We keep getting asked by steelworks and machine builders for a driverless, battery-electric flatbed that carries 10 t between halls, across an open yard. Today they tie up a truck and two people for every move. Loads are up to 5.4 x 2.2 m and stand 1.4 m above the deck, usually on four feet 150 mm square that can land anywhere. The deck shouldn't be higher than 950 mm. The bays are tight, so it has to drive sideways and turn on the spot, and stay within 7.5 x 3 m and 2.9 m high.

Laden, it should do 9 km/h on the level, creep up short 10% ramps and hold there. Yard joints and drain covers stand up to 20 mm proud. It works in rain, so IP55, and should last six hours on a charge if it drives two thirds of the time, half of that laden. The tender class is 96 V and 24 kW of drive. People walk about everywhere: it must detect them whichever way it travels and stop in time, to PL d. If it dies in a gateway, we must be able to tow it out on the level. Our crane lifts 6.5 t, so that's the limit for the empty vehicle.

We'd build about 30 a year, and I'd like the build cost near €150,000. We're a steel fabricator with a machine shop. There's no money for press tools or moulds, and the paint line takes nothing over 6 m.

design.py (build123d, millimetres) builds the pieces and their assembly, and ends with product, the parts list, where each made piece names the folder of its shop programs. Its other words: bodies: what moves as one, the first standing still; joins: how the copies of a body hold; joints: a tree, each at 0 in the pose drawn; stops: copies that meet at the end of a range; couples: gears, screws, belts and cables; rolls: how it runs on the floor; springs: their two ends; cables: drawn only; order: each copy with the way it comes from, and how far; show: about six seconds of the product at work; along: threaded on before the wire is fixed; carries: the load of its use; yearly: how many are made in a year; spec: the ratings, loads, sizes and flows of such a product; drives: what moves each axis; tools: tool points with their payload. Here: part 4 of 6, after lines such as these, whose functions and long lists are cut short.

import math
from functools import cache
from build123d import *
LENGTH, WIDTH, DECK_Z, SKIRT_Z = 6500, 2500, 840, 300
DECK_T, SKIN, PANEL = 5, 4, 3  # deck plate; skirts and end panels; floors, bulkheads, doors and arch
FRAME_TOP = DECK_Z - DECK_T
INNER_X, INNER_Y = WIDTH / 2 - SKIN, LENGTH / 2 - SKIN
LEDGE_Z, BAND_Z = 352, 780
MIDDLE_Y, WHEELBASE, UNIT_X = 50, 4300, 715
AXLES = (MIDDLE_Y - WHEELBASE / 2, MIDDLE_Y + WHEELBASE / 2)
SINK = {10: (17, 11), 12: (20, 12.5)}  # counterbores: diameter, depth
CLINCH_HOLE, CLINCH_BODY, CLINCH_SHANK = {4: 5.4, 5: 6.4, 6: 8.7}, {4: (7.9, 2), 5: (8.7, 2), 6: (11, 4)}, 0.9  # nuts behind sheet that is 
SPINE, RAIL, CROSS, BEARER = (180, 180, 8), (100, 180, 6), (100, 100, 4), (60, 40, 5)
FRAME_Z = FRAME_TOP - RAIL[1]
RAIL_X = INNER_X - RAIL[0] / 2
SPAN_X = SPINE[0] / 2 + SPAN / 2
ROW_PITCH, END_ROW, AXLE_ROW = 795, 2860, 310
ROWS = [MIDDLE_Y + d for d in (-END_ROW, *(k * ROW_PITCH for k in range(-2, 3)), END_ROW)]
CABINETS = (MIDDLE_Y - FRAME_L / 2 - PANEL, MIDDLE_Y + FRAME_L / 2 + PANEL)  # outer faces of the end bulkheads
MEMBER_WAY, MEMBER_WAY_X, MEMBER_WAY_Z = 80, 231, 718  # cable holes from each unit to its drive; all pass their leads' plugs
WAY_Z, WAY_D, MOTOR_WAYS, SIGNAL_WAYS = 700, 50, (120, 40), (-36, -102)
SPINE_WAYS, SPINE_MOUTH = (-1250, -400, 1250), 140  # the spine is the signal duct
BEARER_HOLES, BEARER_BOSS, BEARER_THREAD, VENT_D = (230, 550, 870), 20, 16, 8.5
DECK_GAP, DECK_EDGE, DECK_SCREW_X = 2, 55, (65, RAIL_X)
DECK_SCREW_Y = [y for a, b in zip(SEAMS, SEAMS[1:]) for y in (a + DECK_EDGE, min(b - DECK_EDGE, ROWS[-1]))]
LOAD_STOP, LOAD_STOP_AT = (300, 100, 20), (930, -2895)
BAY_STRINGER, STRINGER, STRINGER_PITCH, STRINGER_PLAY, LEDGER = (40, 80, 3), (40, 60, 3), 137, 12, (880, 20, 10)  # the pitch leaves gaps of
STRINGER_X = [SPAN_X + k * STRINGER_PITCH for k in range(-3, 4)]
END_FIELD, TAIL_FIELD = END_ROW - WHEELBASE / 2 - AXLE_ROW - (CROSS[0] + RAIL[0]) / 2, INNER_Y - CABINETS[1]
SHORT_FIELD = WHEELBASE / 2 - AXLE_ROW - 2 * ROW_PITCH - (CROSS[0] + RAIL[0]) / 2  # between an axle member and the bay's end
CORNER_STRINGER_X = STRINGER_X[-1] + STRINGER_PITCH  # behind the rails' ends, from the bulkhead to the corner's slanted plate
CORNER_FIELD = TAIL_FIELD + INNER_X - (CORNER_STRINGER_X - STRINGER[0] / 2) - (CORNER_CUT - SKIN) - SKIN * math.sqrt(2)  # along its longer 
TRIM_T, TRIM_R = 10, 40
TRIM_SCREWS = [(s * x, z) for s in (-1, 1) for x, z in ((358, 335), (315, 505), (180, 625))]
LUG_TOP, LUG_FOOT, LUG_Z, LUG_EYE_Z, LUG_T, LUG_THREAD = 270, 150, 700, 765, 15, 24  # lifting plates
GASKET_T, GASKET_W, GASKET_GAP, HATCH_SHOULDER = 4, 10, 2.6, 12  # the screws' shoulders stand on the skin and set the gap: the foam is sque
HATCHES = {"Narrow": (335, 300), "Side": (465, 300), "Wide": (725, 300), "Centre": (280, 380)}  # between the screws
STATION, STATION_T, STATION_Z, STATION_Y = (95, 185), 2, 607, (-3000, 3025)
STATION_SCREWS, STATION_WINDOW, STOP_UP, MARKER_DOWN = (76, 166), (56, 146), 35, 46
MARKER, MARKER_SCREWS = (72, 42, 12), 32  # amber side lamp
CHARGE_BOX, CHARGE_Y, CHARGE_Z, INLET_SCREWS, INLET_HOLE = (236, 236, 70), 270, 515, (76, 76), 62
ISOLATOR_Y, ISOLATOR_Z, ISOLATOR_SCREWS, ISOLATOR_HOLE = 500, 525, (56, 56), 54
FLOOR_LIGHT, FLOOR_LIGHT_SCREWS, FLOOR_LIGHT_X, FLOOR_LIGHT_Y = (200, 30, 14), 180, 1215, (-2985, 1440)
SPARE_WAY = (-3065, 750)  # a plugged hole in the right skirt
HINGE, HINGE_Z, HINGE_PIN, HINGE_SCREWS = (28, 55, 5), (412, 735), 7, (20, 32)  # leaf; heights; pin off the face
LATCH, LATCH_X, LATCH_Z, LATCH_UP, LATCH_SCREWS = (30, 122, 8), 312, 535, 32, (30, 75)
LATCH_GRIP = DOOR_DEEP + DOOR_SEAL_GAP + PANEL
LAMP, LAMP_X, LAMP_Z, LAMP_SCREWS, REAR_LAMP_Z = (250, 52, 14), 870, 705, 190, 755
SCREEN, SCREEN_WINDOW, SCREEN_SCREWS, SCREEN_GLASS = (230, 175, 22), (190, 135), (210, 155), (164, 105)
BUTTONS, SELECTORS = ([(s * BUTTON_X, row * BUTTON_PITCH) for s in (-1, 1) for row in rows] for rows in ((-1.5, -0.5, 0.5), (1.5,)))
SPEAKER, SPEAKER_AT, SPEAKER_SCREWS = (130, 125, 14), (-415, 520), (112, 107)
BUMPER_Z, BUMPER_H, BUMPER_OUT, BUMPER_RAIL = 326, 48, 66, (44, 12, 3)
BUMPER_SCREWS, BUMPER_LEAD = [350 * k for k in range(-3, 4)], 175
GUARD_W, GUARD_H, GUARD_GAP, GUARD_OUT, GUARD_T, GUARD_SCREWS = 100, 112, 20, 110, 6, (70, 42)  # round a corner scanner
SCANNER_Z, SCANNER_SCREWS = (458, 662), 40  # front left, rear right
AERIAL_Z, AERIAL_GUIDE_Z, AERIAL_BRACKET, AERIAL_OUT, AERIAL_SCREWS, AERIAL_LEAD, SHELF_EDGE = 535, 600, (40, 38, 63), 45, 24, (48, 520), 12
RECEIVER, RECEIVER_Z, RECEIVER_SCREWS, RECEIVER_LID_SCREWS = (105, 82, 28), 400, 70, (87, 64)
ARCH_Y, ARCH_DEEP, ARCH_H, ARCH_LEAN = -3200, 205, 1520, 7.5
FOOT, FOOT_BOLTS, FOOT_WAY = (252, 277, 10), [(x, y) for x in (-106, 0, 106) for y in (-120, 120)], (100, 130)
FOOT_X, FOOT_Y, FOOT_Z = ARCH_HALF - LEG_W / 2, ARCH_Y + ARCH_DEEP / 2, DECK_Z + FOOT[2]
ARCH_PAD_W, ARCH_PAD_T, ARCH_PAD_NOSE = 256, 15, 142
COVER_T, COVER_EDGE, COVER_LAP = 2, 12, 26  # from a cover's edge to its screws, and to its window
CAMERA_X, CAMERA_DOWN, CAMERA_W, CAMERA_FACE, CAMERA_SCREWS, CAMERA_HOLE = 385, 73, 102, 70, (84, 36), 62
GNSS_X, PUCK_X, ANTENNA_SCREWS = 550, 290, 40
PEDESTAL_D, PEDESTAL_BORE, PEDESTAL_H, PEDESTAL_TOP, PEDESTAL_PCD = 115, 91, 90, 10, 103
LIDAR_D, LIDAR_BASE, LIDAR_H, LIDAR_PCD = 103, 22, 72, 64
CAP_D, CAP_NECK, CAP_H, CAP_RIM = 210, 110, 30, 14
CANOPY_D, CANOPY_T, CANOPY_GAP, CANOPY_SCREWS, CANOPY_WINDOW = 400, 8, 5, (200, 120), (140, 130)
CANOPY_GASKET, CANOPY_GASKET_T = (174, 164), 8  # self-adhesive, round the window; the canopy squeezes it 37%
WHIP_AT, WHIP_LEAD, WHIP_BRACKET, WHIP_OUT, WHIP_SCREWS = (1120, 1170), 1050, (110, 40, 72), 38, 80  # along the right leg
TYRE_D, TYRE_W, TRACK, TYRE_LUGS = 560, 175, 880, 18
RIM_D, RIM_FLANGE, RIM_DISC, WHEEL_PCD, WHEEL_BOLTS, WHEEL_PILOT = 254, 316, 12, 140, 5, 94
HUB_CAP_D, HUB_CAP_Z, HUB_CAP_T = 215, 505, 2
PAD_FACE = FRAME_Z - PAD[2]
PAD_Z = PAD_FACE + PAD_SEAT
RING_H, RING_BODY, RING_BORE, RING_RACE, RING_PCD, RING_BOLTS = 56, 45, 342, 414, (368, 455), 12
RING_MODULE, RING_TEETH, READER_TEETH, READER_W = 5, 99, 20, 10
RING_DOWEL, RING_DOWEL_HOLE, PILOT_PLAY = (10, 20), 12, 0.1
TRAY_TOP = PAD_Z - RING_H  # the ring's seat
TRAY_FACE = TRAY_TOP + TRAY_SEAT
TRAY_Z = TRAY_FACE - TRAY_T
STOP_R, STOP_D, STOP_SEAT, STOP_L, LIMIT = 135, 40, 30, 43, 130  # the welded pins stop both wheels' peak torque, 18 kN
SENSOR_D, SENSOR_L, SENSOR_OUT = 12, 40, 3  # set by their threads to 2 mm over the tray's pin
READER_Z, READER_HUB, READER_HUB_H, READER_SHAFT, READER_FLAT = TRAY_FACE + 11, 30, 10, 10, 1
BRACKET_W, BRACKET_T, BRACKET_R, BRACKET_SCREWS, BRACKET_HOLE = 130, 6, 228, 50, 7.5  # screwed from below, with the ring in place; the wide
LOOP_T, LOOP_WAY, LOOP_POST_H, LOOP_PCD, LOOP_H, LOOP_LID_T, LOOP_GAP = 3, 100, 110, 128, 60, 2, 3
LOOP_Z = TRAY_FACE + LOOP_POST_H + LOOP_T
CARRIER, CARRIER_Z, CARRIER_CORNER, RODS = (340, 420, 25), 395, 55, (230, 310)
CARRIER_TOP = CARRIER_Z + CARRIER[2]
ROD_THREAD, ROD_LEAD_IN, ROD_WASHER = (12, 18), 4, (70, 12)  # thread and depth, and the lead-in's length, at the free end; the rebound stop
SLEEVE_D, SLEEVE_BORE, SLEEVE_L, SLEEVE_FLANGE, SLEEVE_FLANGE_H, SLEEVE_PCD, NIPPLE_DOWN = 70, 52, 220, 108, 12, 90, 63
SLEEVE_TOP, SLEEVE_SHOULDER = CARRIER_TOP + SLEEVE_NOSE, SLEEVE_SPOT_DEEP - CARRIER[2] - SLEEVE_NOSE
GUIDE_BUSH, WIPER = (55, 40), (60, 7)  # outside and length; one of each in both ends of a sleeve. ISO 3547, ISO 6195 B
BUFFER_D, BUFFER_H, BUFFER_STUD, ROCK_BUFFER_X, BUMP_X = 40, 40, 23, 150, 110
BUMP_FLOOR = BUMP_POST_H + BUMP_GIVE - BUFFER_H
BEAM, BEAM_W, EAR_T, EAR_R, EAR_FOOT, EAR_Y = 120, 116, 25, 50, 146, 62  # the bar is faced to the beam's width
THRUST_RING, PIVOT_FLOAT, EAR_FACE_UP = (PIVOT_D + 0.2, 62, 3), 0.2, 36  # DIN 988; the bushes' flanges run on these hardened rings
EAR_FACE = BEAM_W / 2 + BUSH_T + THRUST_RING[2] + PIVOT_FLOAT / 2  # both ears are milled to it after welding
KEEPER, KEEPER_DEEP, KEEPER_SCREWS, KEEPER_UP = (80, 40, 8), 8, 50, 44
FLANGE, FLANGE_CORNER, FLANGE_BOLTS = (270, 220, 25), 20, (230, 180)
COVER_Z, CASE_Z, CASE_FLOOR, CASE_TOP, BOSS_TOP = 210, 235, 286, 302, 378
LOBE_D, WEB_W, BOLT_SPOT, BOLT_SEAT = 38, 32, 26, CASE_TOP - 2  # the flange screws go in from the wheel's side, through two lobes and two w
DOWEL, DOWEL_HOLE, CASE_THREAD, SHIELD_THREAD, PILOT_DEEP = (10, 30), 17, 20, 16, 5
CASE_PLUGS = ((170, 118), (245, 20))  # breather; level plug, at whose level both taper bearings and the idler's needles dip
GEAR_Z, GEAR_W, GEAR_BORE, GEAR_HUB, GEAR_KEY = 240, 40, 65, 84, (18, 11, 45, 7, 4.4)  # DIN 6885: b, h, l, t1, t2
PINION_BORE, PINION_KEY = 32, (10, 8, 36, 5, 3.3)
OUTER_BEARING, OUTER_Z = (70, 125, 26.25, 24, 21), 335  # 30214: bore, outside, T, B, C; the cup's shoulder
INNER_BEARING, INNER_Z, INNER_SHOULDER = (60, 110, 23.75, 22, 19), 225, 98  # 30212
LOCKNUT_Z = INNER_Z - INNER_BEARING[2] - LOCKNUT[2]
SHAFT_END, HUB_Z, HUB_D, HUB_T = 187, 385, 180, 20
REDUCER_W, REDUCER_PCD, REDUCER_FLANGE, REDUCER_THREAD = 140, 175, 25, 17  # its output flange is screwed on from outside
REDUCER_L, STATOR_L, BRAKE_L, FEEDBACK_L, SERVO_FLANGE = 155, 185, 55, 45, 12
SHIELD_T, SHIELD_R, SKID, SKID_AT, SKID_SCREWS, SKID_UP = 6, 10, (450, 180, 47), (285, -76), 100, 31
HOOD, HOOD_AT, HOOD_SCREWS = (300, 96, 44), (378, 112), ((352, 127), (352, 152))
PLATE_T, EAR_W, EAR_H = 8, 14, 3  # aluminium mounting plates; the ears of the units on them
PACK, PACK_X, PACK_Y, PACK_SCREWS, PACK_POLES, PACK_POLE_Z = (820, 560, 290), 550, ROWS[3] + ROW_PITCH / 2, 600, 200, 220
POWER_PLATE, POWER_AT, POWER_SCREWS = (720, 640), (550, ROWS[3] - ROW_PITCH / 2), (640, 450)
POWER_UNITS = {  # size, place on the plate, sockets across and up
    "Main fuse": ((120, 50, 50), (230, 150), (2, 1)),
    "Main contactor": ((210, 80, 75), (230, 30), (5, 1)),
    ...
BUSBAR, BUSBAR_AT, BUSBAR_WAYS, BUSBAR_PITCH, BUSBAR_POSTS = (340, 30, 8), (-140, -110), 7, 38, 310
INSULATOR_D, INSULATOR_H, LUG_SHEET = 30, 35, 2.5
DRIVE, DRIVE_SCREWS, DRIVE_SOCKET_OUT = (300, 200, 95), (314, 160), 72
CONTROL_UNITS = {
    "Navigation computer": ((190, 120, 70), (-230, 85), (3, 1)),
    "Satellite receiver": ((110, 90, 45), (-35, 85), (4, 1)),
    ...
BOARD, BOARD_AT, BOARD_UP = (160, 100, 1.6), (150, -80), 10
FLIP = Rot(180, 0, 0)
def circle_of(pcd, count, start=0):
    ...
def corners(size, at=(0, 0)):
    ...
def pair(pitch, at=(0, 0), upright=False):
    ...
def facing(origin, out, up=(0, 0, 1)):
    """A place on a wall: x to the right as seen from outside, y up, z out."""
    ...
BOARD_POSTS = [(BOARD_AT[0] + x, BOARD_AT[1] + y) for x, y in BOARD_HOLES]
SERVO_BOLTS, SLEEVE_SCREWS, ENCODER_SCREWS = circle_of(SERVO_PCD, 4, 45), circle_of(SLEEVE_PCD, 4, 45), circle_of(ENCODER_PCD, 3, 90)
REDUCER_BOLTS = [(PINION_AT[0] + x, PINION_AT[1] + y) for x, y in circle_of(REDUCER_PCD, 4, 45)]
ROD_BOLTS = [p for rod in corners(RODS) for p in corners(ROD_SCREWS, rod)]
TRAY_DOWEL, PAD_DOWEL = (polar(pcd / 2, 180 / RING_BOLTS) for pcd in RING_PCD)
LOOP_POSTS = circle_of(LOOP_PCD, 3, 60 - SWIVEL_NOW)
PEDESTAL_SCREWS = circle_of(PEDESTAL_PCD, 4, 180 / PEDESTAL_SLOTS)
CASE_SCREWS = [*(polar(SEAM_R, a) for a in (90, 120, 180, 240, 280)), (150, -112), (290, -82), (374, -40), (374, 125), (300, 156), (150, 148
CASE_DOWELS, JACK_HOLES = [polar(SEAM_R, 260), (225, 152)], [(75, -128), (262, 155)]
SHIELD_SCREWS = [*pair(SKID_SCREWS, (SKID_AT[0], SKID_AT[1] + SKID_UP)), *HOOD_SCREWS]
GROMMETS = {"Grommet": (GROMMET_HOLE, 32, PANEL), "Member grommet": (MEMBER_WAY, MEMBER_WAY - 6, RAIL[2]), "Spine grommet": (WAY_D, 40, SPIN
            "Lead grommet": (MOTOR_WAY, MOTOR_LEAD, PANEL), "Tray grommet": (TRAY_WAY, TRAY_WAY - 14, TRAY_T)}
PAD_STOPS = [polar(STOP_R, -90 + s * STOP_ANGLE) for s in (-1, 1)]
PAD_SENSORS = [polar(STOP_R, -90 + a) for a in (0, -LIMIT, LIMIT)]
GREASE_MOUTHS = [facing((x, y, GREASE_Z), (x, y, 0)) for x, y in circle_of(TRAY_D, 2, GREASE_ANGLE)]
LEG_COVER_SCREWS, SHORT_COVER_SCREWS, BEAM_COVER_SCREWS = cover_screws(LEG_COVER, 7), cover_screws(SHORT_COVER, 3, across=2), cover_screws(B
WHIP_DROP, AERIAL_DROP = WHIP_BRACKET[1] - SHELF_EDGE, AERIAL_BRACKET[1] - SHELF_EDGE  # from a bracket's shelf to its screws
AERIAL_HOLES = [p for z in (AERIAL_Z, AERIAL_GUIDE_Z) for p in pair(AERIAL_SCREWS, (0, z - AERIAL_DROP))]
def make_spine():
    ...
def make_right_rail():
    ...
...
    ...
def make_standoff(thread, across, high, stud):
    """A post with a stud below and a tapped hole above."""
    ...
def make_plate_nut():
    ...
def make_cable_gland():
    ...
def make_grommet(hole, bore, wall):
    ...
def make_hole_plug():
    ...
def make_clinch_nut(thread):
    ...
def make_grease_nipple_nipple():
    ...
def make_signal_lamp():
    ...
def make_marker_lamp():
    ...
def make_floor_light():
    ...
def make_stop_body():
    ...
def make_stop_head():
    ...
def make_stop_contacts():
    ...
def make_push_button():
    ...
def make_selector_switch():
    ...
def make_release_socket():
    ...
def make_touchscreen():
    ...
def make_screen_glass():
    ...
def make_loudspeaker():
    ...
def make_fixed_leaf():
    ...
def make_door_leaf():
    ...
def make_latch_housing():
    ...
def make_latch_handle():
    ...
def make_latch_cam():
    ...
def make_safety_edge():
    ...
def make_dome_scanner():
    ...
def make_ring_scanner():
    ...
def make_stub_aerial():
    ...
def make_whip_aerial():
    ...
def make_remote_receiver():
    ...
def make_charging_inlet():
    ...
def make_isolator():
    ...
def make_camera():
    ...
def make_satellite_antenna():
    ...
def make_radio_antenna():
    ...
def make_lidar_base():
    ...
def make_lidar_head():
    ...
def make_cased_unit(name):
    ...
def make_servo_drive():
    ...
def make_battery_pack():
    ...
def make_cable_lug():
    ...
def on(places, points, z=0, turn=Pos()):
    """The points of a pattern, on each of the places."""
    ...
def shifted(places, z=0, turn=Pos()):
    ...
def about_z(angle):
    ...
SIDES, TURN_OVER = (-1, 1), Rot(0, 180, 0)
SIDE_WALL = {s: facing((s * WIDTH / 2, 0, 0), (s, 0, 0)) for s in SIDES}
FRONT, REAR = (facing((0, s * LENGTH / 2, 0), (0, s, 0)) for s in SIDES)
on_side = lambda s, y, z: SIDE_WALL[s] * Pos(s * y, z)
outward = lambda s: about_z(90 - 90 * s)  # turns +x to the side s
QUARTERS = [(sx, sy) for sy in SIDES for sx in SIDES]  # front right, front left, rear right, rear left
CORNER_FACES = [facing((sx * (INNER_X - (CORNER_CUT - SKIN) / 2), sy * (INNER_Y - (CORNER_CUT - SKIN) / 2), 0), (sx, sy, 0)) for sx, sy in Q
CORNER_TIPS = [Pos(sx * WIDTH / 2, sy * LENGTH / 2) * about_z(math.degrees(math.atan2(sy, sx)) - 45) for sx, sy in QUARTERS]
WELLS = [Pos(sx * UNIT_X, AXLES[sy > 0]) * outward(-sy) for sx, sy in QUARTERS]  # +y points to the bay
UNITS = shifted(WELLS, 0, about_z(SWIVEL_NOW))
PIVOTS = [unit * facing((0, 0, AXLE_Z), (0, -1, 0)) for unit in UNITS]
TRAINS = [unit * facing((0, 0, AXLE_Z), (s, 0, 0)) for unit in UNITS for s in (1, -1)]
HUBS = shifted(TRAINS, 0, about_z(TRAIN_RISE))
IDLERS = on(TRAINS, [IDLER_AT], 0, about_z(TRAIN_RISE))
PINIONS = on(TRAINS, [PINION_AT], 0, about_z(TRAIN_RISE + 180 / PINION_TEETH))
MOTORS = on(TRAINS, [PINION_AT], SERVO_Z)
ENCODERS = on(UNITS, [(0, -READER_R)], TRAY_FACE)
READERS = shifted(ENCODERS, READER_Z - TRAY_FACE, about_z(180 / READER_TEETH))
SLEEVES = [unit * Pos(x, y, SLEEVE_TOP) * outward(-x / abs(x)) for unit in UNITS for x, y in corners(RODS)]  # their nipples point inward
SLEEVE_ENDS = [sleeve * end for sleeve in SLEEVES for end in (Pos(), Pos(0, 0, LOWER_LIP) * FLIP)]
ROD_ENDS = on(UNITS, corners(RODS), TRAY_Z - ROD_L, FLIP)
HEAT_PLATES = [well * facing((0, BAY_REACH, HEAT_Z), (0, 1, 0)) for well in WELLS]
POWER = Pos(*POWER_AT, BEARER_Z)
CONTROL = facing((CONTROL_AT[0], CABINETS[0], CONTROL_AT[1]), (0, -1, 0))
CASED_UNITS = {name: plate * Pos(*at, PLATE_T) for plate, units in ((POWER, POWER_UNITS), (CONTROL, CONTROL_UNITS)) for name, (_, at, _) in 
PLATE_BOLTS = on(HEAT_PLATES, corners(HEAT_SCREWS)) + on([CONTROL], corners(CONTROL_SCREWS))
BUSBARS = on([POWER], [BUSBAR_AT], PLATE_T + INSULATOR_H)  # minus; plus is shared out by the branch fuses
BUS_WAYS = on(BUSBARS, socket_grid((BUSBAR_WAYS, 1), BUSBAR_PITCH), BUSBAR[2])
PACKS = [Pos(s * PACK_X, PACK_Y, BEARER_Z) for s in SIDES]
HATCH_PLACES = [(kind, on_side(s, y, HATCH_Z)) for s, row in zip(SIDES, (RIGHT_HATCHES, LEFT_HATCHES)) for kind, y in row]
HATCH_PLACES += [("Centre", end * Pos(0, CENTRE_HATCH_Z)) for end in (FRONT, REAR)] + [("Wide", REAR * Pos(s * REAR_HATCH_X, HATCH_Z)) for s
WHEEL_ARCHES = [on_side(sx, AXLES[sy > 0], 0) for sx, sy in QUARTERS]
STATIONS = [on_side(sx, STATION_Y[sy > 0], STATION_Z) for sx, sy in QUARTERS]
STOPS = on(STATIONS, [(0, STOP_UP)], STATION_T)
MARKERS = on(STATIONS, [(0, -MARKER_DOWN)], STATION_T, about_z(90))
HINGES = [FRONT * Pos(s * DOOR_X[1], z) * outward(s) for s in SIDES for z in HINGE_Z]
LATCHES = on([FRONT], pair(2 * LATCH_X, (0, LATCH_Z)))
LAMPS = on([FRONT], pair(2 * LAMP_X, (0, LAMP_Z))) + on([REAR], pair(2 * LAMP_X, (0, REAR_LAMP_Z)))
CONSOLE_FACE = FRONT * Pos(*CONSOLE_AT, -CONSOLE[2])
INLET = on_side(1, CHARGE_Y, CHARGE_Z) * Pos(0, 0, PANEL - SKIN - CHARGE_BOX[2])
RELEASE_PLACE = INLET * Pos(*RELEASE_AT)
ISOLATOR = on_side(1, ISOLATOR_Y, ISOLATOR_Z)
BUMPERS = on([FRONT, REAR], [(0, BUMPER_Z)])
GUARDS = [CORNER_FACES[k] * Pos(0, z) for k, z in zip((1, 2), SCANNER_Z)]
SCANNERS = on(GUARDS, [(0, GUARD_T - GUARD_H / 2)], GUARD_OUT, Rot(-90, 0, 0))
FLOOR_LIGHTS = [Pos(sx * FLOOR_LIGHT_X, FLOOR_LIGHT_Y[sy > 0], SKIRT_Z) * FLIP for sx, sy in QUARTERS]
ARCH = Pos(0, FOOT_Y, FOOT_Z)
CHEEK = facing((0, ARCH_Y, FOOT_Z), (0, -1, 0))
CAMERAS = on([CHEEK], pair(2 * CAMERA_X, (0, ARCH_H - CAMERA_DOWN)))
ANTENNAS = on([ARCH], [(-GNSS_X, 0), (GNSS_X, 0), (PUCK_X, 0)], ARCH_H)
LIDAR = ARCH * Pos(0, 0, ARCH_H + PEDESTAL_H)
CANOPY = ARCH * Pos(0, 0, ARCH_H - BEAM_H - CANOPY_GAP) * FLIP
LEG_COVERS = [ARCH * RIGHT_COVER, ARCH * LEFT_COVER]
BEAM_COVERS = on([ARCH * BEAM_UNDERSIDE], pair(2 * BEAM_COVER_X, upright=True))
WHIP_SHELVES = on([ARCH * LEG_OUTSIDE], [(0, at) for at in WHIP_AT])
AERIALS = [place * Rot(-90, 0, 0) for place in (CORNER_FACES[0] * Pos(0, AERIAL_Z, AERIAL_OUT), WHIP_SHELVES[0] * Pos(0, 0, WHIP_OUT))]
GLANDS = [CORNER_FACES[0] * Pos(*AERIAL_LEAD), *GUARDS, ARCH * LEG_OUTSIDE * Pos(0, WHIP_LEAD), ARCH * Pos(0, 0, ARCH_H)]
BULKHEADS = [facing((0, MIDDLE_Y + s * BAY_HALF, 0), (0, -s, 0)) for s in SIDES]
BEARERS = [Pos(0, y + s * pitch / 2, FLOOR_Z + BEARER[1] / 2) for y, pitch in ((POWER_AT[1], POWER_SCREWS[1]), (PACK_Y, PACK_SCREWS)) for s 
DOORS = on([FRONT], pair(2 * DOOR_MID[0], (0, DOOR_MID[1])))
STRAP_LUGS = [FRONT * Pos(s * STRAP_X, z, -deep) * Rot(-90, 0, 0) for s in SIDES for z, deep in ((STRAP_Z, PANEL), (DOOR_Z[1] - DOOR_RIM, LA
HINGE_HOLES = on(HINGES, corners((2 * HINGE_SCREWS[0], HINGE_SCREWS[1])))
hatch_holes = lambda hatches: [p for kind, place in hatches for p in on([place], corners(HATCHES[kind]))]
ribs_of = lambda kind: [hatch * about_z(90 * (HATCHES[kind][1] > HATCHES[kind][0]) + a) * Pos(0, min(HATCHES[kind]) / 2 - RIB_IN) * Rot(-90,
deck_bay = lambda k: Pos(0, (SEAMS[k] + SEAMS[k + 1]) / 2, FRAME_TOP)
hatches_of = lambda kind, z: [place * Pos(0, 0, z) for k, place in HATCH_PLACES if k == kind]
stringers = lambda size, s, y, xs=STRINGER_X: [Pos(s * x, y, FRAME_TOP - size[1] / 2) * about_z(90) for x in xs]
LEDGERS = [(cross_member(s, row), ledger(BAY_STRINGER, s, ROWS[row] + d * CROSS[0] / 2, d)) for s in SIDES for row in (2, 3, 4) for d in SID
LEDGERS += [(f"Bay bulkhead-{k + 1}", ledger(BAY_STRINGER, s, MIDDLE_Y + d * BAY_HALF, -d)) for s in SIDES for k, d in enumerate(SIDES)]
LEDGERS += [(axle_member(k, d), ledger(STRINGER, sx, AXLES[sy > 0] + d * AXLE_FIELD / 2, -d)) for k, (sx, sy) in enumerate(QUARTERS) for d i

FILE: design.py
# Clinch nuts: the sheet, its thickness, the thread, and the holes on its outer face
NUTTED = [
    ("Right skirt", SKIN, 6, hatch_holes(HATCH_PLACES[:4]) + on(WHEEL_ARCHES[::2], TRIM_SCREWS)),
    ("Left skirt", SKIN, 6, hatch_holes(HATCH_PLACES[4:7]) + on(WHEEL_ARCHES[1::2], TRIM_SCREWS)),
    ("Front panel", SKIN, 6, hatch_holes(HATCH_PLACES[7:8])),
    ("Rear panel", SKIN, 6, hatch_holes(HATCH_PLACES[8:])),
    ("Front left corner", SKIN, 6, on(GUARDS[:1], corners(GUARD_SCREWS))),
    ("Rear right corner", SKIN, 6, on(GUARDS[1:], corners(GUARD_SCREWS))),
    ("Front panel", SKIN, 5, HINGE_HOLES[2::4] + HINGE_HOLES[3::4]),
    ("Right door", PANEL, 5, HINGE_HOLES[0:8:4] + HINGE_HOLES[1:8:4]),
    ("Left door", PANEL, 5, HINGE_HOLES[8::4] + HINGE_HOLES[9::4]),
    ("Inner skin", PANEL, 5, on([CANOPY], corners(CANOPY_SCREWS), -CANOPY_GAP)),
    ("Right door", PANEL, 4, on([FRONT], corners(SPEAKER_SCREWS, SPEAKER_AT))),
    ("Charging recess", PANEL, 4, on([INLET], corners(INLET_SCREWS))),
]
NUTS = {f"M{d} clinch nut": [(sheet, place) for sheet, t, thread, holes in NUTTED if thread == d for place in shifted(holes, -t, FLIP)] for d in CLINCH_HOLE}

# Screws: standard, thread, length, places
SCREWS = {
    "Ring screw": ("ISO4762", 12, 40, on(WELLS, circle_of(RING_PCD[1], RING_BOLTS), FRAME_Z)),
    "Tray screw": ("ISO4762", 12, 50, on(UNITS, circle_of(RING_PCD[0], RING_BOLTS), TRAY_TOP + RING_BODY - 13)),
    "Bracket screw": ("ISO4762", 6, 30, on(UNITS, pair(BRACKET_SCREWS, (0, -BRACKET_R)), TRAY_Z, FLIP)),
    "Encoder screw": ("ISO7380", 3, 10, on(ENCODERS, ENCODER_SCREWS, BRACKET_T)),
    "Loop screw": ("ISO7380", 6, 12, on(UNITS, LOOP_POSTS, LOOP_Z + LOOP_H + LOOP_LID_T)),
    "Rod screw": ("ISO4762", 12, 25, on(UNITS, ROD_BOLTS, TRAY_TOP - SINK[12][1])),
    "Post screw": ("ISO4762", 12, 45, on(UNITS, pair(2 * BUMP_X), CARRIER_Z, FLIP)),
    "Washer screw": ("ISO4762", 12, 25, shifted(ROD_ENDS, ROD_WASHER[1])),
    "Sleeve screw": ("ISO4762", 8, 30, on(SLEEVES, SLEEVE_SCREWS, SLEEVE_SHOULDER - SLEEVE_FLANGE_H, FLIP)),
    "Keeper screw": ("ISO4762", 8, 25, on(PIVOTS, pair(KEEPER_SCREWS, (0, KEEPER_UP)), EAR_Y + EAR_T + KEEPER[2])),
    "Flange screw": ("ISO4762", 16, 110, on(TRAINS, corners(FLANGE_BOLTS), BOLT_SEAT)),
    "Case screw": ("ISO4762", 10, 30, on(TRAINS, CASE_SCREWS, COVER_Z + SINK[10][1], FLIP)),
    "Reducer screw": ("ISO4762", 8, 40, on(TRAINS, REDUCER_BOLTS, COVER_Z - REDUCER_FLANGE, FLIP)),
    "Motor screw": ("ISO4762", 8, 25, on(MOTORS, SERVO_BOLTS, -SERVO_FLANGE, FLIP)),
    "Shield screw": ("ISO4762", 8, 20, on(TRAINS, SHIELD_SCREWS, COVER_Z - SHIELD_T, FLIP)),
    "Wheel bolt": ("ISO4017", 16, 30, on(HUBS, circle_of(WHEEL_PCD, WHEEL_BOLTS), HUB_Z + HUB_T + RIM_DISC)),
    "Hub cap screw": ("ISO7380", 6, 12, on(HUBS, circle_of(WHEEL_PCD, WHEEL_BOLTS, 36), HUB_CAP_Z + HUB_CAP_T)),
    "Deck screw": ("ISO10642", 6, 12, [Pos(s * x, y, DECK_Z) for s in SIDES for x in DECK_SCREW_X for y in DECK_SCREW_Y]),
    "Trim screw": ("ISO10642", 6, 20, on(WHEEL_ARCHES, TRIM_SCREWS, TRIM_T)),
    "Hatch screw": ("PANEL", 6, 10, hatch_holes(HATCH_PLACES)),
    "Station screw": ("ISO7380", 4, 8, on(STATIONS, corners(STATION_SCREWS), STATION_T)),
    "Marker screw": ("ISO7380", 4, 8, on(MARKERS, pair(MARKER_SCREWS), -STATION_T, FLIP)),
    "Lamp screw": ("ISO7380", 4, 10, on(LAMPS[:2], pair(LAMP_SCREWS), -PANEL, FLIP) + on(LAMPS[2:], pair(LAMP_SCREWS), -SKIN, FLIP)),
    "Hinge screw": ("ISO10642", 5, 12, shifted(HINGE_HOLES, HINGE[2])),
    "Latch screw": ("ISO7380", 4, 8, on(LATCHES, [(0, up) for up in LATCH_SCREWS], -PANEL, FLIP)),
    "Screen screw": ("ISO7380", 4, 10, on([CONSOLE_FACE], corners(SCREEN_SCREWS), -PANEL, FLIP)),
    "Speaker screw": ("ISO7380", 4, 20, on([FRONT], corners(SPEAKER_SCREWS, SPEAKER_AT), SPEAKER[2])),
    "Inlet screw": ("ISO7380", 4, 10, on([INLET], corners(INLET_SCREWS), 4)),
    "Isolator screw": ("ISO7380", 4, 8, on([ISOLATOR], corners(ISOLATOR_SCREWS), 4)),
    "Bumper screw": ("ISO7380", 4, 8, on(BUMPERS, [(x, 0) for x in BUMPER_SCREWS], BUMPER_RAIL[2])),
    "Guard screw": ("ISO7380", 6, 16, on(GUARDS, corners(GUARD_SCREWS), GUARD_T)),
    "Scanner screw": ("ISO7380", 4, 12, on(SCANNERS, pair(SCANNER_SCREWS), -GUARD_T, FLIP)),
    "Aerial screw": ("ISO7380", 3, 8, on(CORNER_FACES[:1], AERIAL_HOLES, PANEL) + on(WHIP_SHELVES, pair(WHIP_SCREWS, (0, -WHIP_DROP)), PANEL)),
    "Receiver screw": ("ISO7380", 4, 10, on(CORNER_FACES[:1], pair(RECEIVER_SCREWS, (0, RECEIVER_Z)), -SKIN, FLIP)),
    "Light screw": ("ISO7380", 3, 20, on(FLOOR_LIGHTS, pair(FLOOR_LIGHT_SCREWS, upright=True), FLOOR_LIGHT[2])),
    "Foot screw": ("ISO4762", 10, 30, on(on([ARCH], pair(2 * FOOT_X)), FOOT_BOLTS)),
    "Cover screw": ("ISO7380", 3, 6, on(LEG_COVERS[:1], LEG_COVER_SCREWS, COVER_T) + on(LEG_COVERS[1:], SHORT_COVER_SCREWS, COVER_T) + on(BEAM_COVERS, BEAM_COVER_SCREWS, COVER_T)),
    "Camera screw": ("ISO7380", 3, 10, on(CAMERAS, corners(CAMERA_SCREWS), 6)),
    "Antenna screw": ("ISO4762", 5, 12, on(ANTENNAS, pair(ANTENNA_SCREWS, upright=True), -PANEL, FLIP) + on([ARCH], PEDESTAL_SCREWS, ARCH_H - PANEL, FLIP)),
    "Lidar screw": ("ISO4762", 5, 20, on([LIDAR], circle_of(LIDAR_PCD, 3), -PEDESTAL_TOP, FLIP)),
    "Cap screw": ("ISO10642", 5, 40, on([LIDAR], circle_of(LIDAR_PCD, 3), LIDAR_H + CAP_H)),
    "Canopy screw": ("ISO10642", 5, 20, on([CANOPY], corners(CANOPY_SCREWS), CANOPY_T)),
    "Pack screw": ("ISO4762", 8, 20, on(PACKS, [(x - PACK_X, s * PACK_SCREWS / 2) for x in BEARER_HOLES for s in SIDES], 6) + on([POWER], corners(POWER_SCREWS), PLATE_T)),
    "Plate screw": ("ISO4762", 6, 20, shifted(PLATE_BOLTS, PLATE_T)),
    "Drive screw": ("ISO4762", 4, 10, on(HEAT_PLATES, corners(DRIVE_SCREWS), PLATE_T + EAR_H)),
    "Power unit screw": ("ISO4762", 4, 10, on([POWER], unit_ears(POWER_UNITS), PLATE_T + EAR_H)),
    "Control unit screw": ("ISO4762", 4, 10, on([CONTROL], unit_ears(CONTROL_UNITS), PLATE_T + EAR_H)),
    "Busbar screw": ("ISO4762", 6, 20, on(BUSBARS, pair(BUSBAR_POSTS), BUSBAR[2])),
    "Terminal screw": ("ISO4762", 8, 12, shifted(BUS_WAYS, LUG_SHEET)),
    "Board screw": ("ISO4762", 3, 6, on([CONTROL], BOARD_POSTS, PLATE_T + BOARD_UP + BOARD[2])),
}

PLACES = {
    # frame and skin
    "Spine": [Pos(0, MIDDLE_Y, FRAME_TOP - SPINE[1] / 2) * about_z(90)],
    **{name: [Pos(s * RAIL_X, MIDDLE_Y, FRAME_TOP - RAIL[1] / 2) * about_z(90)] for s, name in zip(SIDES, ("Right rail", "Left rail"))},
    "Lifting boss": on(WHEEL_ARCHES, [(0, LUG_EYE_Z)], -SKIN - RAIL[0]),
    "Axle member": [Pos(sx * SPAN_X, AXLES[sy > 0] + d * AXLE_ROW, FRAME_TOP - RAIL[1] / 2) * outward(sx) for sx, sy in QUARTERS for d in SIDES],
    "Cross member": [Pos(s * SPAN_X, y, FRAME_TOP - CROSS[1] / 2) * outward(s) for s in SIDES for y in ROWS],
    "Slewing pad": shifted(WELLS, PAD_FACE),
    "Ledger": [place for _, place in LEDGERS],
    "Bay stringer": [place for seam in (2, 4) for s in SIDES for d in SIDES for place in stringers(BAY_STRINGER, s, ROWS[seam] + d * ROW_PITCH / 2)],
    "Axle stringer": [place for sx, sy in QUARTERS for place in stringers(STRINGER, sx, AXLES[sy > 0])],
    "End stringer": [place for sx, sy in QUARTERS for place in stringers(STRINGER, sx, MIDDLE_Y + sy * (END_ROW - (CROSS[0] + END_FIELD) / 2))],
    "Tail stringer": [place for s in SIDES for place in stringers(STRINGER, s, INNER_Y - TAIL_FIELD / 2, [SPINE[0] / 2, *STRINGER_X])],
    "Short stringer": [place for sx, sy in QUARTERS for place in stringers(STRINGER, sx, MIDDLE_Y + sy * (2 * ROW_PITCH + (CROSS[0] + SHORT_FIELD) / 2))],
    "Seam plate": [Pos(0, INNER_Y - TAIL_FIELD / 2, FRAME_TOP)],
    "Corner stringer": [Pos(s * CORNER_STRINGER_X, CABINETS[1] + CORNER_FIELD / 2, FRAME_TOP - STRINGER[1] / 2) * about_z(90) * turn for s, turn in zip(SIDES, (FLIP, Pos()))],
    "Bay bulkhead": BULKHEADS,
    "Front bulkhead": [facing((0, CABINETS[0], 0), (0, -1, 0))],
    "Rear bulkhead": [facing((0, CABINETS[1], 0), (0, 1, 0))],
    "Bay floor": [Pos(0, MIDDLE_Y, SKIRT_Z)],
    "Front floor": [Pos(0, (CABINETS[0] - INNER_Y) / 2, SKIRT_Z)],
    "Rear floor": [Pos(0, (CABINETS[1] + INNER_Y) / 2, SKIRT_Z)],
    "Floor bearer": BEARERS,
    "Bearer boss": on(BEARERS, [(s * x, 0) for s in SIDES for x in BEARER_HOLES], BEARER[2] - BEARER[1] / 2),
    "Right skirt": [SIDE_WALL[-1]],
    "Left skirt": [SIDE_WALL[1]],
    "Front panel": [FRONT],
    "Rear panel": [REAR],
    "Front right corner": CORNER_FACES[:1],
    "Front left corner": CORNER_FACES[1:2],
    "Rear right corner": CORNER_FACES[2:3],
    "Rear left corner": CORNER_FACES[3:],
    "Corner band": shifted(CORNER_TIPS, BAND_Z),
    "Corner ledge": shifted(CORNER_TIPS, LEDGE_Z - SKIN),
    "Corner soffit": shifted(CORNER_TIPS, BAND_Z),
    "Lifting plate": shifted(WHEEL_ARCHES, -SKIN),
    "Charging recess": shifted([INLET], -PANEL, TURN_OVER),
    "Door frame": shifted(DOORS, -LATCH_GRIP, TURN_OVER),
    "Door seal": shifted(DOORS, PANEL - LATCH_GRIP),
    "Strap lug": STRAP_LUGS,
    "Arch pad": [Pos(s * FOOT_X, FOOT_Y, FRAME_TOP - ARCH_PAD_T) for s in SIDES],
    "Front plate": [Pos(0, FOOT_Y, FRAME_TOP)],
    "Load stop": [Pos(s * LOAD_STOP_AT[0], LOAD_STOP_AT[1], DECK_Z) for s in SIDES],
    "Front deck panel": [deck_bay(0) * outward(s) for s in SIDES],
    "Middle deck panel": [deck_bay(k) * outward(s) for k in (1, 2) for s in SIDES],
    "Rear left deck panel": [deck_bay(3)],
    "Rear right deck panel": [deck_bay(3)],
    "Wheel arch trim": WHEEL_ARCHES,
    **{f"{kind} gasket": hatches_of(kind, (GASKET_GAP - GASKET_T) / 2) for kind in HATCHES},
    **{f"{kind} hatch": hatches_of(kind, GASKET_GAP) for kind in HATCHES},
    **{f"{kind} rib": ribs_of(kind) for kind in HATCHES},
    **{name: [place for _, place in nuts] for name, nuts in NUTS.items()},
    # doors and fittings
    "Right door": DOORS[:1],
    "Left door": DOORS[1:],
    "Console recess": shifted([CONSOLE_FACE], -PANEL, TURN_OVER),
    "Touchscreen": [CONSOLE_FACE],
    "Screen glass": [CONSOLE_FACE],
    "Push button": on([CONSOLE_FACE], BUTTONS),
    "Button nut": on([CONSOLE_FACE], BUTTONS, -PANEL, FLIP),
    "Selector switch": on([CONSOLE_FACE], SELECTORS),
    "Selector nut": on([CONSOLE_FACE], SELECTORS, -PANEL, FLIP),
    "Loudspeaker": [FRONT * Pos(*SPEAKER_AT)],
    "Fixed leaf": HINGES,
    "Door leaf": HINGES,
    "Latch housing": LATCHES,
    "Latch handle": LATCHES,
    "Latch cam": [latch * outward(-s) for s, latch in zip(SIDES, LATCHES)],
    "Signal lamp": LAMPS,
    "Station plate": STATIONS,
    "Stop body": STOPS,
    "Stop head": STOPS,
    "Stop nut": shifted(STOPS, -STATION_T, FLIP),
    "Stop contacts": STOPS,
    "Marker lamp": MARKERS,
    "Floor light": FLOOR_LIGHTS,
    "Bumper rail": BUMPERS,
    "Safety edge": BUMPERS,
    "Scanner guard": [guard * about_z(a) for guard in GUARDS for a in (0, 180)],
    "Dome scanner": SCANNERS[:1],
    "Ring scanner": SCANNERS[1:],
    "Aerial bracket": on(CORNER_FACES[:1], [(0, AERIAL_Z), (0, AERIAL_GUIDE_Z)]),
    "Stub aerial": AERIALS[:1],
    "Aerial nut": shifted(AERIALS, -PANEL, FLIP),
    "Remote receiver": [CORNER_FACES[0] * Pos(0, RECEIVER_Z)],
    "Charging inlet": [INLET],
    "Release socket": [RELEASE_PLACE],
    "Release nut": shifted([RELEASE_PLACE], -PANEL, FLIP),
    "Isolator": [ISOLATOR],
    "Hole plug": [on_side(-1, *SPARE_WAY)],
    # arch
    "Front cheek": [CHEEK],
    "Rear cheek": [facing((0, ARCH_Y + ARCH_DEEP, FOOT_Z), (0, 1, 0))],
    "Outer skin": [ARCH],
    "Inner skin": [ARCH],
    "Arch foot": on([ARCH], pair(2 * FOOT_X), -FOOT[2]),
    "Leg cover": LEG_COVERS[:1],
    "Short leg cover": LEG_COVERS[1:],
    "Beam cover": BEAM_COVERS,
    "Canopy": [CANOPY],
    "Canopy gasket": shifted([CANOPY], -(CANOPY_GAP + CANOPY_GASKET_T) / 2),
    "Canopy spacer": on([CANOPY], corners(CANOPY_SCREWS), -CANOPY_GAP),
    "Camera": CAMERAS,
    "Satellite antenna": ANTENNAS[:2],
    "Radio antenna": ANTENNAS[2:],
    "Lidar pedestal": shifted([LIDAR], -PEDESTAL_H),
    "Lidar base": [LIDAR],
    "Lidar head": [LIDAR],
    "Lidar cap": shifted([LIDAR], LIDAR_H),
    "Whip bracket": WHIP_SHELVES[:1],
    "Whip guard": WHIP_SHELVES[1:],
    "Whip aerial": AERIALS[1:],
    # swivels
    "Slewing outer ring": shifted(WELLS, PAD_Z),
    "Slewing inner ring": shifted(UNITS, TRAY_TOP),
    "Pad dowel": on(WELLS, [PAD_DOWEL], PAD_Z - RING_DOWEL[1] / 2),
    "Pad stop pin": on(WELLS, PAD_STOPS, PAD_FACE, FLIP),
    "Proximity sensor": on(WELLS, PAD_SENSORS, PAD_FACE - SENSOR_OUT),
    "Tray": shifted(UNITS, TRAY_Z),
    "Tray dowel": on(UNITS, [TRAY_DOWEL], TRAY_TOP - RING_DOWEL[1] / 2),
    "Tray stop pin": on(UNITS, [(0, -STOP_R)], TRAY_FACE),
    "Loop post": on(UNITS, LOOP_POSTS, TRAY_FACE),
    "Loop plate": shifted(UNITS, LOOP_Z - LOOP_T),
    "Inner anchor": shifted(WELLS, LOOP_Z),
    "Lid post": on(UNITS, LOOP_POSTS, LOOP_Z),
    "Loop lid": shifted(UNITS, LOOP_Z + LOOP_H),
    "Outer anchor": shifted(WELLS, FRAME_Z),
    "Ring nipple": [tray * mouth for tray in shifted(UNITS, TRAY_Z) for mouth in GREASE_MOUTHS],
    "Encoder bracket": ENCODERS,
    "Swivel encoder": ENCODERS,
    "Encoder shaft": shifted(READERS, TRAY_FACE - READER_Z),
    "Encoder pinion": READERS,
    "Set screw": [reader * facing((READER_HUB / 2 - READER_FLAT, 0, READER_W + READER_HUB_H / 2), (1, 0, 0)) for reader in READERS],
    # suspensions and rocking pins
    "Guide rod": on(UNITS, corners(RODS), TRAY_Z, FLIP),
    "Rod washer": ROD_ENDS,
    "Spring stack": on(UNITS, corners(RODS), CARRIER_TOP),
    "Guide sleeve": SLEEVES,

    "Guide bush": shifted(SLEEVE_ENDS, -WIPER[1]),
    "Rod wiper": SLEEVE_ENDS,
    "Grease nipple": [sleeve * facing((SLEEVE_SEAT / 2, 0, -NIPPLE_DOWN), (1, 0, 0)) for sleeve in SLEEVES],
    "Carrier plate": shifted(UNITS, CARRIER_Z),
    "Carrier ear": [pivot * turn * Pos(0, 0, EAR_Y) for pivot in PIVOTS for turn in (Pos(), TURN_OVER)],
    "Bump post": on(UNITS, pair(2 * BUMP_X), CARRIER_TOP),
    "Bump buffer": on(UNITS, pair(2 * BUMP_X), CARRIER_TOP + BUMP_FLOOR),
    "Rock buffer": on(UNITS, pair(2 * ROCK_BUFFER_X), CARRIER_Z, FLIP),
    "Rocking pin": shifted(PIVOTS, -EAR_Y - EAR_T),
    "Keeper plate": shifted(PIVOTS, EAR_Y + EAR_T),
    "Swing beam": PIVOTS,
    "Pivot bush": [pivot * turn * Pos(0, 0, BEAM_W / 2) for pivot in PIVOTS for turn in (Pos(), TURN_OVER)],
    "Thrust ring": [pivot * turn * Pos(0, 0, EAR_FACE - THRUST_RING[2]) for pivot in PIVOTS for turn in (Pos(), TURN_OVER)],
    "Swing flange": shifted(TRAINS, COVER_Z - FLANGE[2]),
    # gear trains and wheels
    "Gear case": TRAINS,
    "Gear cover": TRAINS,
    "Case dowel": on(TRAINS, CASE_DOWELS, CASE_Z - DOWEL[1] / 2),
    "Breather": on(TRAINS, CASE_PLUGS[:1], CASE_TOP),
    "Case plug": on(TRAINS, CASE_PLUGS[1:], CASE_TOP),
    "Outer cup": shifted(TRAINS, OUTER_Z),
    "Outer cone": shifted(HUBS, OUTER_Z),
    "Inner cup": shifted(TRAINS, INNER_Z, FLIP),
    "Inner cone": shifted(HUBS, INNER_Z, FLIP),
    "Hub seal": shifted(TRAINS, BOSS_TOP, FLIP),
    "Hub shaft": HUBS,
    "Bearing spacer": shifted(HUBS, GEAR_TOP),
    "Bearing shim": HUBS,
    "Gear key": on(HUBS, [(GEAR_BORE / 2 - GEAR_KEY[3], 0)], KEY_Z),
    "Wheel gear": HUBS,
    "Locknut": shifted(HUBS, LOCKNUT_Z),
    "Idler pin": IDLERS,
    "Idler gear": IDLERS,
    "Needle ring": shifted(IDLERS, GEAR_Z + GEAR_W / 2),
    "Needle row": shifted(IDLERS, GEAR_Z + GEAR_W / 2),
    "Drive pinion": PINIONS,
    "Pinion key": on(PINIONS, [(PINION_BORE / 2 - PINION_KEY[3], 0)], GEAR_Z + GEAR_W / 2),
    "Pinion circlip": shifted(PINIONS, GEAR_TOP),
    "Reducer housing": shifted(MOTORS, REDUCER_L),
    "Reducer output": shifted(PINIONS, COVER_Z),
    "Reducer input": shifted(MOTORS, REDUCER_L),
    "Servo stator": MOTORS,
    "Servo rotor": MOTORS,
    "Servo brake": MOTORS,
    "Servo encoder": MOTORS,
    "Motor skid": on(TRAINS, [SKID_AT], COVER_Z),
    "Skid gusset": on(TRAINS, [(SKID_AT[0] + SKID[1] / 2 - SHIELD_T, SKID_AT[1] + SHIELD_T)], COVER_Z, Rot(0, 90, 0)),
    "Motor hood": on(TRAINS, [HOOD_AT], COVER_Z),
    "Rim": shifted(HUBS, TRACK / 2),
    "Tyre": shifted(HUBS, TRACK / 2),
    "Hub cap": shifted(HUBS, HUB_CAP_Z),
    # electrics
    "Grommet": on(BULKHEADS, [(s * UNIT_X - x, WAY_Z) for s in SIDES for x in SIGNAL_WAYS]),
    "Lead grommet": on(BULKHEADS, [(s * UNIT_X - x, WAY_Z) for s in SIDES for x in MOTOR_WAYS]),
    "Member grommet": [well * facing((MEMBER_WAY_X, AXLE_ROW + s * RAIL[0] / 2, MEMBER_WAY_Z), (0, s, 0)) for well in WELLS for s in SIDES],
    "Spine grommet": [facing((s * SPINE[0] / 2, MIDDLE_Y + y, WAY_Z), (s, 0, 0)) for s in SIDES for y in SPINE_WAYS],
    "Tray grommet": shifted(UNITS, TRAY_FACE),
    "Cable gland": GLANDS,
    "Heat plate": HEAT_PLATES,
    "Plate nut": shifted(PLATE_BOLTS, -PANEL, FLIP),
    "Servo drive": shifted(HEAT_PLATES, PLATE_T),
    "Battery pack": PACKS,
    "Power plate": [POWER],
    "Insulator": on(BUSBARS, pair(BUSBAR_POSTS), -INSULATOR_H),
    "Busbar": BUSBARS,
    "Cable lug": BUS_WAYS,
    "Control plate": [CONTROL],
    **{name: [place] for name, place in CASED_UNITS.items()},
    "Board standoff": on([CONTROL], BOARD_POSTS, PLATE_T),
    "Output board": [CONTROL * Pos(*BOARD_AT, PLATE_T + BOARD_UP)],
    **{name: screw[3] for name, screw in SCREWS.items()},
}


def placed(name, piece):
    return [place * piece for place in PLACES[name]]


def screws(name):
    return placed(name, make_screw(*SCREWS[name][:3]))


if __name__ == "__main__":
    assembly = Compound(children=[
        *placed("Spine", make_spine()),  # Spine
        *placed("Right rail", make_right_rail()),  # Right rail
        *placed("Left rail", make_left_rail()),  # Left rail
        *placed("Lifting boss", make_lifting_boss()),  # Lifting boss
        *placed("Axle member", make_axle_member()),  # Axle member
        *placed("Cross member", make_cross_member()),  # Cross member
        *placed("Slewing pad", make_slewing_pad()),  # Slewing pad
        *placed("Ledger", make_ledger()),  # Ledger
        *placed("Bay stringer", make_bay_stringer()),  # Bay stringer
        *placed("Axle stringer", make_axle_stringer()),  # Axle stringer
        *placed("End stringer", make_end_stringer()),  # End stringer
        *placed("Tail stringer", make_tail_stringer()),  # Tail stringer
        *placed("Short stringer", make_short_stringer()),  # Short stringer
        *placed("Seam plate", make_seam_plate()),  # Seam plate
        *placed("Corner stringer", make_corner_stringer()),  # Corner stringer
        *placed("Bay bulkhead", make_bay_bulkhead()),  # Bay bulkhead
        *placed("Front bulkhead", make_front_bulkhead()),  # Front bulkhead
        *placed("Rear bulkhead", make_rear_bulkhead()),  # Rear bulkhead
        *placed("Bay floor", make_bay_floor()),  # Bay floor
        *placed("Front floor", make_front_floor()),  # Front floor
        *placed("Rear floor", make_rear_floor()),  # Rear floor
        *placed("Floor bearer", make_floor_bearer()),  # Floor bearer
        *placed("Bearer boss", make_bearer_boss()),  # Bearer boss
        *placed("Right skirt", make_right_skirt()),  # Right skirt
        *placed("Left skirt", make_left_skirt()),  # Left skirt
        *placed("Front panel", make_front_panel()),  # Front panel
        *placed("Rear panel", make_rear_panel()),  # Rear panel
        *placed("Front right corner", make_front_right_corner()),  # Front right corner
        *placed("Front left corner", make_front_left_corner()),  # Front left corner
        *placed("Rear right corner", make_rear_right_corner()),  # Rear right corner
        *placed("Rear left corner", make_rear_left_corner()),  # Rear left corner
        *placed("Corner band", make_corner_band()),  # Corner band
        *placed("Corner ledge", make_corner_ledge()),  # Corner ledge
        *placed("Corner soffit", make_corner_soffit()),  # Corner soffit
        *placed("Lifting plate", make_lifting_plate()),  # Lifting plate
        *placed("Charging recess", make_charging_recess()),  # Charging recess
        *placed("Door frame", make_door_frame()),  # Door frame
        *placed("Door seal", make_door_seal()),  # Door seal
        *placed("Strap lug", make_strap_lug()),  # Strap lug
        *placed("Arch pad", make_arch_pad()),  # Arch pad
        *placed("Front plate", make_front_plate()),  # Front plate
        *placed("Load stop", make_load_stop()),  # Load stop
        *placed("Front deck panel", make_front_deck_panel()),  # Front deck panel
        *placed("Middle deck panel", make_middle_deck_panel()),  # Middle deck panel
        *placed("Rear left deck panel", make_rear_left_deck_panel()),  # Rear left deck panel
        *placed("Rear right deck panel", make_rear_right_deck_panel()),  # Rear right deck panel
        *placed("Wheel arch trim", make_wheel_arch_trim()),  # Wheel arch trim
        *placed("Narrow gasket", make_narrow_gasket()),  # Narrow gasket
        *placed("Side gasket", make_side_gasket()),  # Side gasket
        *placed("Wide gasket", make_wide_gasket()),  # Wide gasket
        *placed("Centre gasket", make_centre_gasket()),  # Centre gasket
        *placed("Narrow hatch", make_narrow_hatch()),  # Narrow hatch
        *placed("Side hatch", make_side_hatch()),  # Side hatch
        *placed("Wide hatch", make_wide_hatch()),  # Wide hatch
        *placed("Centre hatch", make_centre_hatch()),  # Centre hatch
        *placed("Narrow rib", make_narrow_rib()),  # Narrow rib
        *placed("Side rib", make_side_rib()),  # Side rib
        *placed("Wide rib", make_wide_rib()),  # Wide rib
        *placed("Centre rib", make_centre_rib()),  # Centre rib
        *placed("M4 clinch nut", make_clinch_nut(4)),  # M4 clinch nut
        *placed("M5 clinch nut", make_clinch_nut(5)),  # M5 clinch nut
        *placed("M6 clinch nut", make_clinch_nut(6)),  # M6 clinch nut
        *placed("Right door", make_right_door()),  # Right door
        *placed("Left door", make_left_door()),  # Left door
        *placed("Console recess", make_console_recess()),  # Console recess
        *placed("Touchscreen", make_touchscreen()),  # Touchscreen
        *placed("Screen glass", make_screen_glass()),  # Screen glass
        *placed("Push button", make_push_button()),  # Push button
        *placed("Button nut", make_panel_nut(22, 27, 5)),  # Button nut
        *placed("Selector switch", make_selector_switch()),  # Selector switch
        *placed("Selector nut", make_panel_nut(22, 27, 5)),  # Selector nut
        *placed("Loudspeaker", make_loudspeaker()),  # Loudspeaker
        *placed("Fixed leaf", make_fixed_leaf()),  # Fixed leaf
        *placed("Door leaf", make_door_leaf()),  # Door leaf
        *placed("Latch housing", make_latch_housing()),  # Latch housing
        *placed("Latch handle", make_latch_handle()),  # Latch handle
        *placed("Latch cam", make_latch_cam()),  # Latch cam
        *placed("Signal lamp", make_signal_lamp()),  # Signal lamp
        *placed("Station plate", make_station_plate()),  # Station plate
        *placed("Stop body", make_stop_body()),  # Stop body
        *placed("Stop head", make_stop_head()),  # Stop head
        *placed("Stop nut", make_panel_nut(22, 27, 5)),  # Stop nut
        *placed("Stop contacts", make_stop_contacts()),  # Stop contacts
        *placed("Marker lamp", make_marker_lamp()),  # Marker lamp
        *placed("Floor light", make_floor_light()),  # Floor light
        *placed("Bumper rail", make_bumper_rail()),  # Bumper rail
        *placed("Safety edge", make_safety_edge()),  # Safety edge
        *placed("Scanner guard", make_scanner_guard()),  # Scanner guard
        *placed("Dome scanner", make_dome_scanner()),  # Dome scanner
        *placed("Ring scanner", make_ring_scanner()),  # Ring scanner
        *placed("Aerial bracket", make_aerial_bracket()),  # Aerial bracket
        *placed("Stub aerial", make_stub_aerial()),  # Stub aerial
        *placed("Aerial nut", make_panel_nut(12, 17, 5)),  # Aerial nut
        *placed("Remote receiver", make_remote_receiver()),  # Remote receiver
        *placed("Charging inlet", make_charging_inlet()),  # Charging inlet
        *placed("Release socket", make_release_socket()),  # Release socket
        *placed("Release nut", make_panel_nut(22, 27, 5)),  # Release nut
        *placed("Isolator", make_isolator()),  # Isolator
        *placed("Hole plug", make_hole_plug()),  # Hole plug
        *placed("Front cheek", make_front_cheek()),  # Front cheek
        *placed("Rear cheek", make_rear_cheek()),  # Rear cheek
        *placed("Outer skin", make_outer_skin()),  # Outer skin
        *placed("Inner skin", make_inner_skin()),  # Inner skin
        *placed("Arch foot", make_arch_foot()),  # Arch foot
        *placed("Leg cover", make_leg_cover()),  # Leg cover
        *placed("Short leg cover", make_short_leg_cover()),  # Short leg cover
        *placed("Beam cover", make_beam_cover()),  # Beam cover
        *placed("Canopy", make_canopy()),  # Canopy
        *placed("Canopy gasket", make_canopy_gasket()),  # Canopy gasket
        *placed("Canopy spacer", make_ring(5.3, 10, CANOPY_GAP)),  # Canopy spacer
        *placed("Camera", make_camera()),  # Camera
        *placed("Satellite antenna", make_satellite_antenna()),  # Satellite antenna
        *placed("Radio antenna", make_radio_antenna()),  # Radio antenna
        *placed("Lidar pedestal", make_lidar_pedestal()),  # Lidar pedestal
        *placed("Lidar base", make_lidar_base()),  # Lidar base
        *placed("Lidar head", make_lidar_head()),  # Lidar head
        *placed("Lidar cap", make_lidar_cap()),  # Lidar cap
        *placed("Whip bracket", make_whip_bracket()),  # Whip bracket
        *placed("Whip guard", make_whip_guard()),  # Whip guard
        *placed("Whip aerial", make_whip_aerial()),  # Whip aerial
        *placed("Slewing outer ring", make_slewing_outer_ring()),  # Slewing outer ring
        *placed("Slewing inner ring", make_slewing_inner_ring()),  # Slewing inner ring
        *placed("Pad dowel", make_dowel(*RING_DOWEL)),  # Pad dowel
        *placed("Pad stop pin", make_stop_pin()),  # Pad stop pin
        *placed("Proximity sensor", make_proximity_sensor()),  # Proximity sensor
        *placed("Tray", make_tray()),  # Tray
        *placed("Tray dowel", make_dowel(*RING_DOWEL)),  # Tray dowel
        *placed("Tray stop pin", make_stop_pin()),  # Tray stop pin
        *placed("Loop post", make_standoff(6, 10, LOOP_POST_H, 10)),  # Loop post
        *placed("Loop plate", make_loop_plate()),  # Loop plate
        *placed("Inner anchor", make_inner_anchor()),  # Inner anchor
        *placed("Lid post", make_standoff(6, 10, LOOP_H, 10)),  # Lid post
        *placed("Loop lid", make_loop_lid()),  # Loop lid
        *placed("Outer anchor", make_outer_anchor()),  # Outer anchor
        *placed("Ring nipple", make_grease_nipple_nipple()),  # Ring nipple
        *placed("Encoder bracket", make_encoder_bracket()),  # Encoder bracket
        *placed("Swivel encoder", make_swivel_encoder()),  # Swivel encoder
        *placed("Encoder shaft", make_encoder_shaft()),  # Encoder shaft
        *placed("Encoder pinion", make_encoder_pinion()),  # Encoder pinion
        *placed("Set screw", make_set_screw()),  # Set screw
        *placed("Guide rod", make_guide_rod()),  # Guide rod
        *placed("Rod washer", make_rod_washer()),  # Rod washer
        *placed("Spring stack", make_spring_stack()),  # Spring stack
        *placed("Guide sleeve", make_guide_sleeve()),  # Guide sleeve
        *placed("Guide bush", make_guide_bush()),  # Guide bush
        *placed("Rod wiper", make_rod_wiper()),  # Rod wiper
        *placed("Grease nipple", make_grease_nipple_nipple()),  # Grease nipple
        *placed("Carrier plate", make_carrier_plate()),  # Carrier plate
        *placed("Carrier ear", make_carrier_ear()),  # Carrier ear
        *placed("Bump post", make_bump_post()),  # Bump post
        *placed("Bump buffer", make_rubber_buffer()),  # Bump buffer
        *placed("Rock buffer", make_rubber_buffer()),  # Rock buffer
        *placed("Rocking pin", make_rocking_pin()),  # Rocking pin
        *placed("Keeper plate", make_keeper_plate()),  # Keeper plate
        *placed("Swing beam", make_swing_beam()),  # Swing beam
        *placed("Pivot bush", make_pivot_bush()),  # Pivot bush
        *placed("Thrust ring", make_ring(*THRUST_RING)),  # Thrust ring
        *placed("Swing flange", make_swing_flange()),  # Swing flange
        *placed("Gear case", make_gear_case()),  # Gear case
        *placed("Gear cover", make_gear_cover()),  # Gear cover
        *placed("Case dowel", make_dowel(*DOWEL)),  # Case dowel
        *placed("Breather", make_breather()),  # Breather
        *placed("Case plug", make_case_plug()),  # Case plug
        *placed("Outer cup", make_outer_cup()),  # Outer cup
        *placed("Outer cone", make_outer_cone()),  # Outer cone
        *placed("Inner cup", make_inner_cup()),  # Inner cup
        *placed("Inner cone", make_inner_cone()),  # Inner cone
        *placed("Hub seal", make_hub_seal()),  # Hub seal
        *placed("Hub shaft", make_hub_shaft()),  # Hub shaft
        *placed("Bearing spacer", make_bearing_spacer()),  # Bearing spacer
        *placed("Bearing shim", make_bearing_shim()),  # Bearing shim
        *placed("Gear key", make_gear_key()),  # Gear key
        *placed("Wheel gear", make_wheel_gear()),  # Wheel gear
        *placed("Locknut", make_locknut()),  # Locknut
        *placed("Idler pin", make_idler_pin()),  # Idler pin
        *placed("Idler gear", make_idler_gear()),  # Idler gear
        *placed("Needle ring", make_needle_ring()),  # Needle ring
        *placed("Needle row", make_needle_row()),  # Needle row
        *placed("Drive pinion", make_drive_pinion()),  # Drive pinion
        *placed("Pinion key", make_pinion_key()),  # Pinion key
        *placed("Pinion circlip", make_external_circlip_ring()),  # Pinion circlip
        *placed("Reducer housing", make_reducer_housing()),  # Reducer housing
        *placed("Reducer output", make_reducer_output()),  # Reducer output
        *placed("Reducer input", make_reducer_input()),  # Reducer input
        *placed("Servo stator", make_servo_stator()),  # Servo stator
        *placed("Servo rotor", make_servo_rotor()),  # Servo rotor
        *placed("Servo brake", make_servo_brake()),  # Servo brake
        *placed("Servo encoder", make_servo_encoder()),  # Servo encoder
        *placed("Motor skid", make_motor_skid()),  # Motor skid
        *placed("Skid gusset", make_skid_gusset()),  # Skid gusset
        *placed("Motor hood", make_motor_hood()),  # Motor hood
        *placed("Rim", make_rim()),  # Rim
        *placed("Tyre", make_tyre()),  # Tyre
        *placed("Hub cap", make_hub_cap()),  # Hub cap
        *placed("Grommet", make_grommet(*GROMMETS["Grommet"])),  # Grommet
        *placed("Member grommet", make_grommet(*GROMMETS["Member grommet"])),  # Member grommet
        *placed("Spine grommet", make_grommet(*GROMMETS["Spine grommet"])),  # Spine grommet
        *placed("Lead grommet", make_grommet(*GROMMETS["Lead grommet"])),  # Lead grommet
        *placed("Tray grommet", make_grommet(*GROMMETS["Tray grommet"])),  # Tray grommet
        *placed("Cable gland", make_cable_gland()),  # Cable gland
        *placed("Heat plate", make_heat_plate()),  # Heat plate
        *placed("Plate nut", make_plate_nut()),  # Plate nut
        *placed("Servo drive", make_servo_drive()),  # Servo drive
        *placed("Battery pack", make_battery_pack()),  # Battery pack
        *placed("Power plate", make_power_plate()),  # Power plate
        *placed("Insulator", make_standoff(6, INSULATOR_D, INSULATOR_H, PLATE_T)),  # Insulator
        *placed("Busbar", make_busbar()),  # Busbar
        *placed("Cable lug", make_cable_lug()),  # Cable lug
        *placed("Control plate", make_control_plate()),  # Control plate
        *placed("Main fuse", make_cased_unit("Main fuse")),  # Main fuse
        *placed("Main contactor", make_cased_unit("Main contactor")),  # Main contactor
        *placed("Charge fuse", make_cased_unit("Charge fuse")),  # Charge fuse
        *placed("Charge contactor", make_cased_unit("Charge contactor")),  # Charge contactor
        *placed("Control fuse", make_cased_unit("Control fuse")),  # Control fuse
        *placed("Branch fuses", make_cased_unit("Branch fuses")),  # Branch fuses
        *placed("Converter", make_cased_unit("Converter")),  # Converter
        *placed("Brake relay", make_cased_unit("Brake relay")),  # Brake relay
        *placed("Diode module", make_cased_unit("Diode module")),  # Diode module
        *placed("Standby battery", make_cased_unit("Standby battery")),  # Standby battery
        *placed("Release relay", make_cased_unit("Release relay")),  # Release relay
        *placed("Navigation computer", make_cased_unit("Navigation computer")),  # Navigation computer
        *placed("Satellite receiver", make_cased_unit("Satellite receiver")),  # Satellite receiver
        *placed("Ethernet switch", make_cased_unit("Ethernet switch")),  # Ethernet switch
        *placed("Radio router", make_cased_unit("Radio router")),  # Radio router
        *placed("Vehicle controller", make_cased_unit("Vehicle controller")),  # Vehicle controller
        *placed("Safety controller", make_cased_unit("Safety controller")),  # Safety controller
        *placed("Distributor", make_cased_unit("Distributor")),  # Distributor
        *placed("Board standoff", make_standoff(3, 5.5, BOARD_UP, 6)),  # Board standoff
        *placed("Output board", make_output_board()),  # Output board
        *screws("Ring screw"),  # Ring screw
        *screws("Tray screw"),  # Tray screw
        *screws("Bracket screw"),  # Bracket screw
        *screws("Encoder screw"),  # Encoder screw
        *screws("Loop screw"),  # Loop screw
        *screws("Rod screw"),  # Rod screw
        *screws("Post screw"),  # Post screw
        *screws("Washer screw"),  # Washer screw
        *screws("Sleeve screw"),  # Sleeve screw
        *screws("Keeper screw"),  # Keeper screw
        *screws("Flange screw"),  # Flange screw
        *screws("Case screw"),  # Case screw
        *screws("Reducer screw"),  # Reducer screw
        *screws("Motor screw"),  # Motor screw
        *screws("Shield screw"),  # Shield screw
        *screws("Wheel bolt"),  # Wheel bolt
        *screws("Hub cap screw"),  # Hub cap screw
        *screws("Deck screw"),  # Deck screw
        *screws("Trim screw"),  # Trim screw
        *screws("Hatch screw"),  # Hatch screw
        *screws("Station screw"),  # Station screw
        *screws("Marker screw"),  # Marker screw
        *screws("Lamp screw"),  # Lamp screw
        *screws("Hinge screw"),  # Hinge screw
        *screws("Latch screw"),  # Latch screw
        *screws("Screen screw"),  # Screen screw
        *screws("Speaker screw"),  # Speaker screw
        *screws("Inlet screw"),  # Inlet screw
        *screws("Isolator screw"),  # Isolator screw
